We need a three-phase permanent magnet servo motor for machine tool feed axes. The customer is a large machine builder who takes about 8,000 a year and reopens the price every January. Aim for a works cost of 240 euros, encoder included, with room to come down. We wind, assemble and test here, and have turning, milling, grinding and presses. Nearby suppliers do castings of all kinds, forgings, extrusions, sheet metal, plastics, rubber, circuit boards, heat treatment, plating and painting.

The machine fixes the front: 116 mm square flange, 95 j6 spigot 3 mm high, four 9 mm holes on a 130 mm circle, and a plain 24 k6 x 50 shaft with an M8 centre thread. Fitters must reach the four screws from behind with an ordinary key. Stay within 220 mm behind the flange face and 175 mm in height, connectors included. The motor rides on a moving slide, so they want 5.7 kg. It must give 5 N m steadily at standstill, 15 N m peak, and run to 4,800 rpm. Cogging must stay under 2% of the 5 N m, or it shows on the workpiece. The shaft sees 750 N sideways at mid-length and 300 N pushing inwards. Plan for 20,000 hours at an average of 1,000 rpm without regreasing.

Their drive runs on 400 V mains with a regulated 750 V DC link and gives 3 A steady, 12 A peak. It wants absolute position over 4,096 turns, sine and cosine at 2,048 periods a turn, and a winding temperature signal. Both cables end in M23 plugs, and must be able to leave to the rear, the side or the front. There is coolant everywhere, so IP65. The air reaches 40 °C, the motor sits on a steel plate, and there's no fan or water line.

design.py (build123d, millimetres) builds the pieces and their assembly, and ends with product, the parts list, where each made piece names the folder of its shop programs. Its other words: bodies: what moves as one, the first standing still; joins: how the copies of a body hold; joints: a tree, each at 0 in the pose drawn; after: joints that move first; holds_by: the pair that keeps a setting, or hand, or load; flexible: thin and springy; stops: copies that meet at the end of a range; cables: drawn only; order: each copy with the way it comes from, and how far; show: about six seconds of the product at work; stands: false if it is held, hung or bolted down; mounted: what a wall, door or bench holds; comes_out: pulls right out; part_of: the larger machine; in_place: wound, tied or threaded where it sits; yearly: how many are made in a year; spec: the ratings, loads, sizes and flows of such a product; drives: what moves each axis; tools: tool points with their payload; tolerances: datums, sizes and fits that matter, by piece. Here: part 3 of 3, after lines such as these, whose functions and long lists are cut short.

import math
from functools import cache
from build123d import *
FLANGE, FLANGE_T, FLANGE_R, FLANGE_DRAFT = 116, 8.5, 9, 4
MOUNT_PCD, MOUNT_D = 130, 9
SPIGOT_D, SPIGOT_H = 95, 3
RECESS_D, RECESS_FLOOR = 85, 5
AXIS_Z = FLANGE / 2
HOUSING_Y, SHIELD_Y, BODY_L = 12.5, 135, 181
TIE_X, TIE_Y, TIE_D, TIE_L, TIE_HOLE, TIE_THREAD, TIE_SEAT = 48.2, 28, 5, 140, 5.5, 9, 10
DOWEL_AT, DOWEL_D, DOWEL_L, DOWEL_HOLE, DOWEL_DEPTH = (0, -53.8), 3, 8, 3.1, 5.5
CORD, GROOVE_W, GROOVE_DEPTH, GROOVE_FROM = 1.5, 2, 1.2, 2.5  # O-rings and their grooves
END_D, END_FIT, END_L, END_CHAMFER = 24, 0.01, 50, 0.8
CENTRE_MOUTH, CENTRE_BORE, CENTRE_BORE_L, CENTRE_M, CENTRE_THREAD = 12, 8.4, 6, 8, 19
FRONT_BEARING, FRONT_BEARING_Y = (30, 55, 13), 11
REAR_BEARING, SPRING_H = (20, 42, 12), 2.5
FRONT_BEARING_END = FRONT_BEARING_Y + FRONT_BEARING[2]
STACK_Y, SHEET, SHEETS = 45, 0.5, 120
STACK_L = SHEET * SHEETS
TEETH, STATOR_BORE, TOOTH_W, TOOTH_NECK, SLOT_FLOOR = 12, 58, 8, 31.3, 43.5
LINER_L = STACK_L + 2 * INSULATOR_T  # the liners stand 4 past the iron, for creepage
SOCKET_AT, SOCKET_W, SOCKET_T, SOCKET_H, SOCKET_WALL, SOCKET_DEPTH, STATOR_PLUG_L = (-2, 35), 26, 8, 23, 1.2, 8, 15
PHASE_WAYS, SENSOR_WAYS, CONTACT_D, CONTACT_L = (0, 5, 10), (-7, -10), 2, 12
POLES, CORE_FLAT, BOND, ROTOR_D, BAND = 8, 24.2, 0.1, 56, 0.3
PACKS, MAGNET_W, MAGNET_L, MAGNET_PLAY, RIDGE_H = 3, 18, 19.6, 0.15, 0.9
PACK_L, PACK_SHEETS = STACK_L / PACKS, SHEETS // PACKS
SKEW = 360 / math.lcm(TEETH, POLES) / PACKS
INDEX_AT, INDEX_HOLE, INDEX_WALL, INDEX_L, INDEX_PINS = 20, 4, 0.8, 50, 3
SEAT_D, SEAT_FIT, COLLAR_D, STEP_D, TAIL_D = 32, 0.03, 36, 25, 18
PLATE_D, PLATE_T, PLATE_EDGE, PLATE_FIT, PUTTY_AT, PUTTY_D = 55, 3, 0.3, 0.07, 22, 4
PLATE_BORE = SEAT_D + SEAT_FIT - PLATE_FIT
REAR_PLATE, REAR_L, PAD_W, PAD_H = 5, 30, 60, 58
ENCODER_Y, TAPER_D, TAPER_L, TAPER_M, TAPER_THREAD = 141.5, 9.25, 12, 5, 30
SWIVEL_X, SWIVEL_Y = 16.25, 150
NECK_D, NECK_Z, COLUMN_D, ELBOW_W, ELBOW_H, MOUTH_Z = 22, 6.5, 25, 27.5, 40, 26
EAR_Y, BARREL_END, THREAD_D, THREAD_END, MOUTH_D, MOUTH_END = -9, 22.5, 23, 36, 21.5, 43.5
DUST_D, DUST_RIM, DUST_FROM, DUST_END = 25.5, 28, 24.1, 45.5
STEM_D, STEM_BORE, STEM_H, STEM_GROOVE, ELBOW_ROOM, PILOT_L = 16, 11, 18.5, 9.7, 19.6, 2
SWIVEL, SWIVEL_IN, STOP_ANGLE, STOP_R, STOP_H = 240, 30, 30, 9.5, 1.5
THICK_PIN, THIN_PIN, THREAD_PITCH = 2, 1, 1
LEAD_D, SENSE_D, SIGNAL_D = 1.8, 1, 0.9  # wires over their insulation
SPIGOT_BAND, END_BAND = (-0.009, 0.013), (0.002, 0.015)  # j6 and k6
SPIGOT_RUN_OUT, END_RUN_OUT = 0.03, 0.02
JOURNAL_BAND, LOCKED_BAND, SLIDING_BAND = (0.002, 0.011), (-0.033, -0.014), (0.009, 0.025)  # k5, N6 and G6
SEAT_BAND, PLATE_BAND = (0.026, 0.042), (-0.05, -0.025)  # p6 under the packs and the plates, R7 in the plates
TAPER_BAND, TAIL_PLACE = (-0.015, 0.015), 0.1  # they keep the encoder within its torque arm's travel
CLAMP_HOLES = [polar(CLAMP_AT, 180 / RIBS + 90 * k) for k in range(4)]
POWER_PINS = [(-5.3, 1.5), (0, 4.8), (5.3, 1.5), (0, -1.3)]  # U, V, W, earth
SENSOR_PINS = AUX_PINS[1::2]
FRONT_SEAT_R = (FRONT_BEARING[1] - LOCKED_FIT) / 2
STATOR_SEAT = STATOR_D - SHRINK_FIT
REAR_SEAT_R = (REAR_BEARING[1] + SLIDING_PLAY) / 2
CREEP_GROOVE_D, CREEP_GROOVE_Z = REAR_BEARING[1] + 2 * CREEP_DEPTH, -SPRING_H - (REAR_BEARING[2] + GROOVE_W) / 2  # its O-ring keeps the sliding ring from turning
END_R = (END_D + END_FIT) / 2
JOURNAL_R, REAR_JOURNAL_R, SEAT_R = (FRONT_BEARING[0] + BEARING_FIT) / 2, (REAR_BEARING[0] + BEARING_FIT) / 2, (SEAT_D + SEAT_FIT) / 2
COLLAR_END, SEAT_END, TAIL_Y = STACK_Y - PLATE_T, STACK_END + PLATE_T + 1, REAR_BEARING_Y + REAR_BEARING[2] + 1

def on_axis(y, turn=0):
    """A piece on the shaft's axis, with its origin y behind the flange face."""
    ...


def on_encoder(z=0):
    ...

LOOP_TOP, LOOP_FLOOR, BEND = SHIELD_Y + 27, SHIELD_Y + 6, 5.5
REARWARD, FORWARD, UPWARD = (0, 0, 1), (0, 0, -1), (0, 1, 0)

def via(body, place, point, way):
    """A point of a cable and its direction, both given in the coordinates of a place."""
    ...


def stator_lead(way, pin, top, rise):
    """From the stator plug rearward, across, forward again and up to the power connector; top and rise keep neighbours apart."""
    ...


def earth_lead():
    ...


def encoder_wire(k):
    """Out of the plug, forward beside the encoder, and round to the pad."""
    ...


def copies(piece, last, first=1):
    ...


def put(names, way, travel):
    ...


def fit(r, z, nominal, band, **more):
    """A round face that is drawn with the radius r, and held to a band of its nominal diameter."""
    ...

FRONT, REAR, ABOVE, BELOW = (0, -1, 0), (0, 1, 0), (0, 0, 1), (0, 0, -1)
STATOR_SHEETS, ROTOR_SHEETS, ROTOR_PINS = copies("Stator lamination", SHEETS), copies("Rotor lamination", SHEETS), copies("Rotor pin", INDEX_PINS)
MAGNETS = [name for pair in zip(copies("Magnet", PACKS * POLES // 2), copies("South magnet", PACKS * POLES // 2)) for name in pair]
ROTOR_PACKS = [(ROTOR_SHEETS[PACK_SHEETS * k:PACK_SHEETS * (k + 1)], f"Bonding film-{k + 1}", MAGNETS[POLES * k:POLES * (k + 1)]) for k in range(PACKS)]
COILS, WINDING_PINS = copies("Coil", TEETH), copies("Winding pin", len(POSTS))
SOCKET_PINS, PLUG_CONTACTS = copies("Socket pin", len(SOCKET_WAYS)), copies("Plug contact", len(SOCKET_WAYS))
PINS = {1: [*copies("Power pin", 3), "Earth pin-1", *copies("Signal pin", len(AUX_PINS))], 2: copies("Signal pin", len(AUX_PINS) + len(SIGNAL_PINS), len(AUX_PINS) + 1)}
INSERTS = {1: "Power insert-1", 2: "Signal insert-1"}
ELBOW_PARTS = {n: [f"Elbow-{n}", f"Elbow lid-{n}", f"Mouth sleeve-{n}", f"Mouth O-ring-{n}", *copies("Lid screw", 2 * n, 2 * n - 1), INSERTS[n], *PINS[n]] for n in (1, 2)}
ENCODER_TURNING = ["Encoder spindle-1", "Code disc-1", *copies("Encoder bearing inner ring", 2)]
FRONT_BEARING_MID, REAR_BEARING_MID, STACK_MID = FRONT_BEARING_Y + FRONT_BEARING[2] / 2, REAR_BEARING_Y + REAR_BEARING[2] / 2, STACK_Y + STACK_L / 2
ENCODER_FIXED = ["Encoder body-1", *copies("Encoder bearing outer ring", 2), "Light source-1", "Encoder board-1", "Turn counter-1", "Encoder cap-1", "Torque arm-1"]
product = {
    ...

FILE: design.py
    "tolerances": {
        "Shaft": {"datums": [[COLLAR_D / 2 - 1, 0, FRONT_BEARING_END], [JOURNAL_R, 0, FRONT_BEARING_MID]],
                  "features": [fit(END_R, -END_L / 2, END_D, END_BAND, position=END_RUN_OUT),
                               fit(JOURNAL_R, FRONT_BEARING_MID, FRONT_BEARING[0], JOURNAL_BAND),
                               fit(SEAT_R, STACK_MID, SEAT_D, SEAT_BAND),
                               fit(REAR_JOURNAL_R, REAR_BEARING_MID, REAR_BEARING[0], JOURNAL_BAND),
                               {"at": [0, 0, ENCODER_Y - TAPER_L / 2], "size": list(TAPER_BAND)},
                               {"at": [TAIL_D / 2 - 2, 0, ENCODER_Y], "place": TAIL_PLACE}]},
        "Front shield": {"datums": [[RECESS_D / 2 + 10, 0, 0], [FRONT_SEAT_R, 0, FRONT_BEARING_MID], [*DOWEL_AT, HOUSING_Y - 1]],
                         "features": [fit(SPIGOT_D / 2, -SPIGOT_H / 2, SPIGOT_D, SPIGOT_BAND, position=SPIGOT_RUN_OUT),
                                      fit(FRONT_SEAT_R, FRONT_BEARING_MID, FRONT_BEARING[1], LOCKED_BAND)]},
        "Rear shield": {"features": [fit(REAR_SEAT_R, z, REAR_BEARING[1], SLIDING_BAND) for z in (CREEP_GROOVE_Z - GROOVE_W, CREEP_GROOVE_Z + 2 * GROOVE_W)]},
        "Housing": {"features": [{"at": [STATOR_SEAT / 2, 0, STACK_MID - HOUSING_Y], "size": "JS7"}]},
        "Balancing plate": {"features": [fit(PLATE_BORE / 2, PLATE_T / 2, SEAT_D, PLATE_BAND)]},
    },
    "bodies": {
        "frame": ["Front shield-1"],
        "rotor": ["Shaft-1", *copies("Balancing plate", 2), *ROTOR_SHEETS, *ROTOR_PINS, *copies("Bonding film", PACKS), *MAGNETS, "Rotor band-1", "Front bearing inner ring-1", "Rear bearing inner ring-1", "Shaft shim-1", "Shaft circlip-1", "Encoder screw-1", *ENCODER_TURNING],
        "power elbow": [*ELBOW_PARTS[1], "Earth spring-1"],
        "encoder elbow": ELBOW_PARTS[2],
        "power cap": ["Dust cap-1"],
        "encoder cap": ["Dust cap-2"],
    },
    "joins": [
        *[[a, b, "glue"] for a, b in zip(STATOR_SHEETS, STATOR_SHEETS[1:])],  # bonding varnish
        *[[sheet, "Housing-1", "press"] for sheet in STATOR_SHEETS],  # shrunk in
        *[[name, "Potting-1", "glue"] for name in ("Housing-1", *COILS, *copies("Slot liner", TEETH), *copies("End insulator", 2), "Temperature sensor-1", "Connection board-1")],
        ["End insulator-1", STATOR_SHEETS[0], "glue"], ["End insulator-2", STATOR_SHEETS[-1], "glue"],
        *[[pin, "End insulator-2", "press"] for pin in WINDING_PINS],
        *[[COILS[k // 2], pin, "solder"] for k, pin in enumerate(WINDING_PINS)],
        *[[name, "Connection board-1", "solder"] for name in (*WINDING_PINS, "Temperature sensor-1", *SOCKET_PINS)],
        *[[a, b, "glue"] for sheets, *_ in ROTOR_PACKS for a, b in zip(sheets, sheets[1:])],  # bonding varnish
        *[[name, "Shaft-1", "press"] for name in (*ROTOR_SHEETS, *copies("Balancing plate", 2), "Front bearing inner ring-1", "Rear bearing inner ring-1")],
        *[[name, film, "glue"] for sheets, film, magnets in ROTOR_PACKS for name in (*sheets, *magnets)],
        *[[name, "Rotor band-1", "glue"] for name in MAGNETS],
        *[[pin, sheet, "press"] for pin in ROTOR_PINS for k, sheet in enumerate(ROTOR_SHEETS) if abs(SHEET * (k + 0.5) - STACK_L / 2) < INDEX_L / 2 - 1],
        # the creep ring only lies squeezed in its groove; the bearing's outer ring slides through it along the shaft
        ["Creep O-ring-1", "Rear shield-1", "press"], ["Rear bearing outer ring-1", "Creep O-ring-1", "press"],
        ["Front bearing outer ring-1", "Front shield-1", "press"], ["Shaft seal-1", "Front shield-1", "press"],
        ["Shaft circlip-1", "Shaft-1", "snap"],
        # m6 pins in reamed holes; retaining compound holds them when hot, and seals the stator pin's hole
        ["Dowel-1", "Front shield-1", "press"], ["Dowel-2", "Rear shield-1", "press"], ["Stator pin-1", "Housing-1", "press"],
        ["Rating plate-1", "Housing-1", "glue"],
        *[[f"{ring}-{n}", f"Connector flange-{n}", "snap"] for ring in ("Swivel circlip", "Tolerance ring") for n in (1, 2)],
        # plugs, inserts and crimp pins latch, and come out again with a release tool
        ["Encoder plug-1", "Encoder board-1", "press"], ["Stator plug-1", "Stator socket-1", "press"], ["Earth spring-1", "Earth pin-1", "press"],
        *[[contact, name, "press"] for contact, pin in zip(PLUG_CONTACTS, SOCKET_PINS) for name in ("Stator plug-1", pin)],
        *[[INSERTS[n], f"Mouth sleeve-{n}", "press"] for n in (1, 2)],
        *[[pin, INSERTS[n], "press"] for n in (1, 2) for pin in PINS[n]],
    ],
    "joints": [
        {"name": "shaft", "type": "hinge", "on": "frame", "moves": "rotor", "at": [0, 0, AXIS_Z], "axis": [0, 1, 0]},
        {"name": "power swivel", "type": "hinge", "on": "frame", "moves": "power elbow", "at": [SWIVEL_X, SWIVEL_Y, AXIS_Z + PAD_H + STEM_GROOVE], "axis": [0, 0, -1],
         "range": [-SWIVEL_IN, SWIVEL - SWIVEL_IN], "after": {"encoder swivel": 90}, "holds_by": ["Tolerance ring-1", "Elbow-1"]},
        {"name": "encoder swivel", "type": "hinge", "on": "frame", "moves": "encoder elbow", "at": [-SWIVEL_X, SWIVEL_Y, AXIS_Z + PAD_H + STEM_GROOVE], "axis": [0, 0, 1],
         "range": [-SWIVEL_IN, SWIVEL - SWIVEL_IN], "after": {"power swivel": 90}, "holds_by": ["Tolerance ring-2", "Elbow-2"]},
        *[{"name": f"{name} cap", "type": "screw", "on": f"{name} elbow", "moves": f"{name} cap", "at": [side * SWIVEL_X, SWIVEL_Y + THREAD_END, AXIS_Z + PAD_H + MOUTH_Z], "axis": [0, 1, 0],
           "pitch": THREAD_PITCH, "range": [0, 360 * math.ceil((MOUTH_END - DUST_FROM) / THREAD_PITCH)], "comes_out": True} for name, side in (("power", 1), ("encoder", -1))],
    ],
    "stops": [{"joint": f"{name} swivel", "at": at, "between": [f"Elbow-{n}", f"Connector flange-{n}"]} for n, name in ((1, "power"), (2, "encoder")) for at in (-SWIVEL_IN, SWIVEL - SWIVEL_IN)],
    # Cold, the winding gives 1.8 N m/A and 110 V at 1,000 rpm, so 528 V at 4,800 rpm; the drive's regulated 750 V link gives 530 V.
    # Hot, it gives 5 N m at 3 A, and over 15 N m at 12 A; cogging is under 1%. A phase has 2.8 ohms cold, and 3 A makes 100 W hot.
    # Steady torque: 5 N m at standstill, 4.5 at 3,000 rpm, 3 at 4,800; on a steel plate at 40 C the housing then stays under 105 C, the winding under 125 C.
    "drives": [{"joint": "shaft", "by": [STATOR_SHEETS[SHEETS // 2], MAGNETS[POLES]], "rated": 5, "peak": 15, "speed": 4800 * 6, "brake": False}],
    "tools": [{"on": "Shaft-1", "at": [0, -END_L, AXIS_Z], "payload_kg": 5}],
    # Supply. The drive stands in its own cabinet, with the stop circuit; the cables end at the two connectors.
    #   Motor rail: the drive's inverter, on 400 V mains with a regulated 750 V DC link, 3 A steady and 12 A peak. Power pins 1 to 3 (16 A),
    #     leads U, V, W of 0.75 mm2, stator plug and socket (16 A), connection board, four coils in series for each phase, star point on the board.
    #   Earth: the leading earth pin, green and yellow lead, ring lug and its own screw on a bare boss of the rear shield.
    #     The earth spring bonds the power connector's shell to that pin; the tolerance rings bond both elbows to their flanges.
    #   Temperature: the drive's 2 mA sensor input. Two thin pins of the power connector, two leads, stator plug, board, sensor on a coil.
    #   Encoder rail: the drive's 12 V, 0.15 A. Ten signal pins, ten wires (supply, ground, sine, cosine, clock and data pairs),
    #     keyed plug, encoder board.
    #   There is no brake; its pins stay free. The encoder's wires are twisted in pairs, and drawn side by side
    "cables": [
        *[{"d": LEAD_D, "finish": f"{colour} plastic", "through": stator_lead(way, pin, LOOP_TOP + top, rise)}
          for way, pin, colour, top, rise in zip(PHASE_WAYS, POWER_PINS, ("brown", "black", "grey"), (-2, 0, 2), (3.5, 5.5, 7.5))],
        {"d": LEAD_D, "finish": "#8fb92a plastic", "through": earth_lead()},
        *[{"d": SENSE_D, "finish": f"{colour} plastic", "through": stator_lead(way, pin, LOOP_TOP + top, -1.5)}
          for way, pin, colour, top in zip(SENSOR_WAYS, SENSOR_PINS, ("red", "white"), (1, -1))],
        *[{"d": SIGNAL_D, "finish": f"{colour} plastic", "through": encoder_wire(k)} for k, colour in enumerate(("red", "blue", "green", "yellow", "grey", "pink", "brown", "white", "black", "orange"))],
    ],
    # Every screw but the earth screw, which has its spring washer, is set with threadlocker.
    "order": [
        {"group": "board", "steps": [{"put": ["Connection board-1"]}, put(["Stator socket-1", *SOCKET_PINS], REAR, 10)]},
        {"group": "plug", "steps": [{"put": ["Stator plug-1"]}, put(PLUG_CONTACTS, REAR, STATOR_PLUG_L + 2)]},

        {"group": "stator", "steps": [
            {"put": [STATOR_SHEETS[0]]},
            *[put(sheet, REAR, 5) for sheet in STATOR_SHEETS[1:]],
            put(copies("Slot liner", TEETH), REAR, LINER_L + 5),
            put("End insulator-1", FRONT, 10),
            put("End insulator-2", REAR, 10),
            put(WINDING_PINS, REAR, 12),
            {"put": COILS, "in_place": "wound"},
            put("Temperature sensor-1", REAR, 25),
            put("@board", REAR, 10)]},
        *[{"group": f"pack {n}", "steps": [
            {"put": [sheets[0]]},
            *[put(sheet, REAR, 5) for sheet in sheets[1:]],
            {"put": [film], "in_place": "wound"},
            *[put(name, via("", on_axis(0, SKEW * n + 360 * k / POLES), (0, 0, 0), (1, 0, 0))[2], 10) for k, name in enumerate(magnets)]]}
          for n, (sheets, film, magnets) in enumerate(ROTOR_PACKS)],
        {"group": "core", "steps": [{"put": ["@pack 1"]}, put(ROTOR_PINS, REAR, INDEX_L), put("@pack 0", FRONT, PACK_L), put("@pack 2", REAR, PACK_L)]},
        {"group": "rotor", "steps": [
            {"put": ["Shaft-1"]},
            # the plates go on warm
            *[put(name, REAR, ENCODER_Y - COLLAR_END + 2) for name in ("Balancing plate-1", "@core", "Balancing plate-2")],
            {"put": ["Rotor band-1"], "in_place": "wound"},
            put(["Rear bearing inner ring-1", "Rear bearing outer ring-1"], REAR, 25)]},
        {"group": "drive end", "steps": [
            {"put": ["Front shield-1"]},
            put(["Front bearing inner ring-1", "Front bearing outer ring-1"], REAR, 25),
            put("Bearing cap-1", REAR, 10),
            put(copies("Bearing cap screw", len(CLAMP_HOLES)), REAR, 15),
            put(["Dowel-1", "Front O-ring-1"], REAR, 20),
            put("@rotor", REAR, 85),
            put("Shaft shim-1", FRONT, 65),
            put("Shaft circlip-1", FRONT, 65),
            put(["Shaft seal-1", "Seal face-1"], FRONT, 62)]},
        {"group": "rear end", "steps": [
            {"put": ["Rear shield-1"]},
            put(["Wave spring-1", "Dowel-2", "Rear O-ring-1", "Creep O-ring-1"], FRONT, 20)]},
        {"group": "insert 1", "steps": [{"put": [INSERTS[1]]}, put("Earth spring-1", FRONT, 12), put(PINS[1], FRONT, 30)]},
        {"group": "insert 2", "steps": [{"put": [INSERTS[2]]}, put(PINS[2], FRONT, 30)]},
        *[{"group": f"flange {n}", "steps": [{"put": [f"Connector flange-{n}"]}, put(f"Pad O-ring-{n}", BELOW, 10)]} for n in (1, 2)],
        {"put": ["Housing-1"]},
        put("Stator pin-1", BELOW, 12),
        put("@stator", REAR, 105),
        {"put": ["Potting-1"], "in_place": "poured"},
        put("@drive end", FRONT, 135),
        put("@rear end", REAR, 25),
        put(copies("Tie screw", 4), REAR, TIE_L + 5),
        *[put(f"@flange {n}", ABOVE, 10) for n in (1, 2)],
        put(copies("Pad screw", 8), ABOVE, 25),
        put([*copies("Swivel O-ring", 2), *copies("Tolerance ring", 2)], ABOVE, 12),
        *[put([f"Elbow-{n}", f"Mouth sleeve-{n}"], ABOVE, 15) for n in (1, 2)],
        put(copies("Swivel circlip", 2), ABOVE, 30),
        # each harness is fed up the stem and out of the mouth, contacts first; the insert takes them there, and goes home as the leads are drawn back
        *[put(f"@insert {n}", REAR, 35) for n in (1, 2)],
        put(copies("Elbow lid", 2), ABOVE, 10),
        put(copies("Lid screw", 4), ABOVE, 10),
        put(copies("Mouth O-ring", 2), REAR, 25),
        put("Earth lug-1", REAR, 25),
        put("Earth washer-1", REAR, 25),
        put("Earth screw-1", REAR, 30),
        put([*ENCODER_FIXED, *ENCODER_TURNING], REAR, 40),
        put(["Encoder screw-1", *copies("Arm screw", 2)], REAR, 65),
        put("@plug", REAR, 35),
        put("Encoder plug-1", via("", on_encoder(), (0, 0, 0), UPWARD)[2], 8),
        put("Cover gasket-1", REAR, 15),
        put("Encoder cover-1", REAR, 20),
        put(copies("Cover screw", 4), REAR, 25),
        put("Rating plate-1", (1, 0, 0), 10),
        put(copies("Dust cap", 2), REAR, 25),
    ],
    "show": [
        {"move": {"shaft": 90}, "seconds": 0.7},
        {"move": {"shaft": -90}, "seconds": 0.8},
        {"move": {"power swivel": 180, "encoder swivel": 180, "shaft": 360}, "seconds": 1.5},
        {"move": {"shaft": 1800}, "seconds": 2, "steady": True},
        {"move": {"power swivel": 0, "encoder swivel": 0, "shaft": 2160}, "seconds": 1.5},
    ],
    "spec": {
        "size": [FLANGE, END_L + SWIVEL_Y + DUST_END, AXIS_Z + PAD_H + ELBOW_H],  # from the shaft's tip to the dust caps, which stand out behind the cover
        "grams": 5700, "volts": 400, "ip": 65,
        "mates": [["Front shield-1", f"PCD {MOUNT_PCD}"], ["Shaft-1", f"M{CENTRE_M}"]],
        "loads": [{"joint": "shaft", "newton_metres": 15}, {"on": "Shaft-1", "newtons": 750, "way": [0, 0, -1], "at": [0, -END_L / 2, AXIS_Z]},
                  {"on": "Shaft-1", "newtons": 300, "way": [0, 1, 0], "at": [0, -END_L, AXIS_Z]}],
    },
}
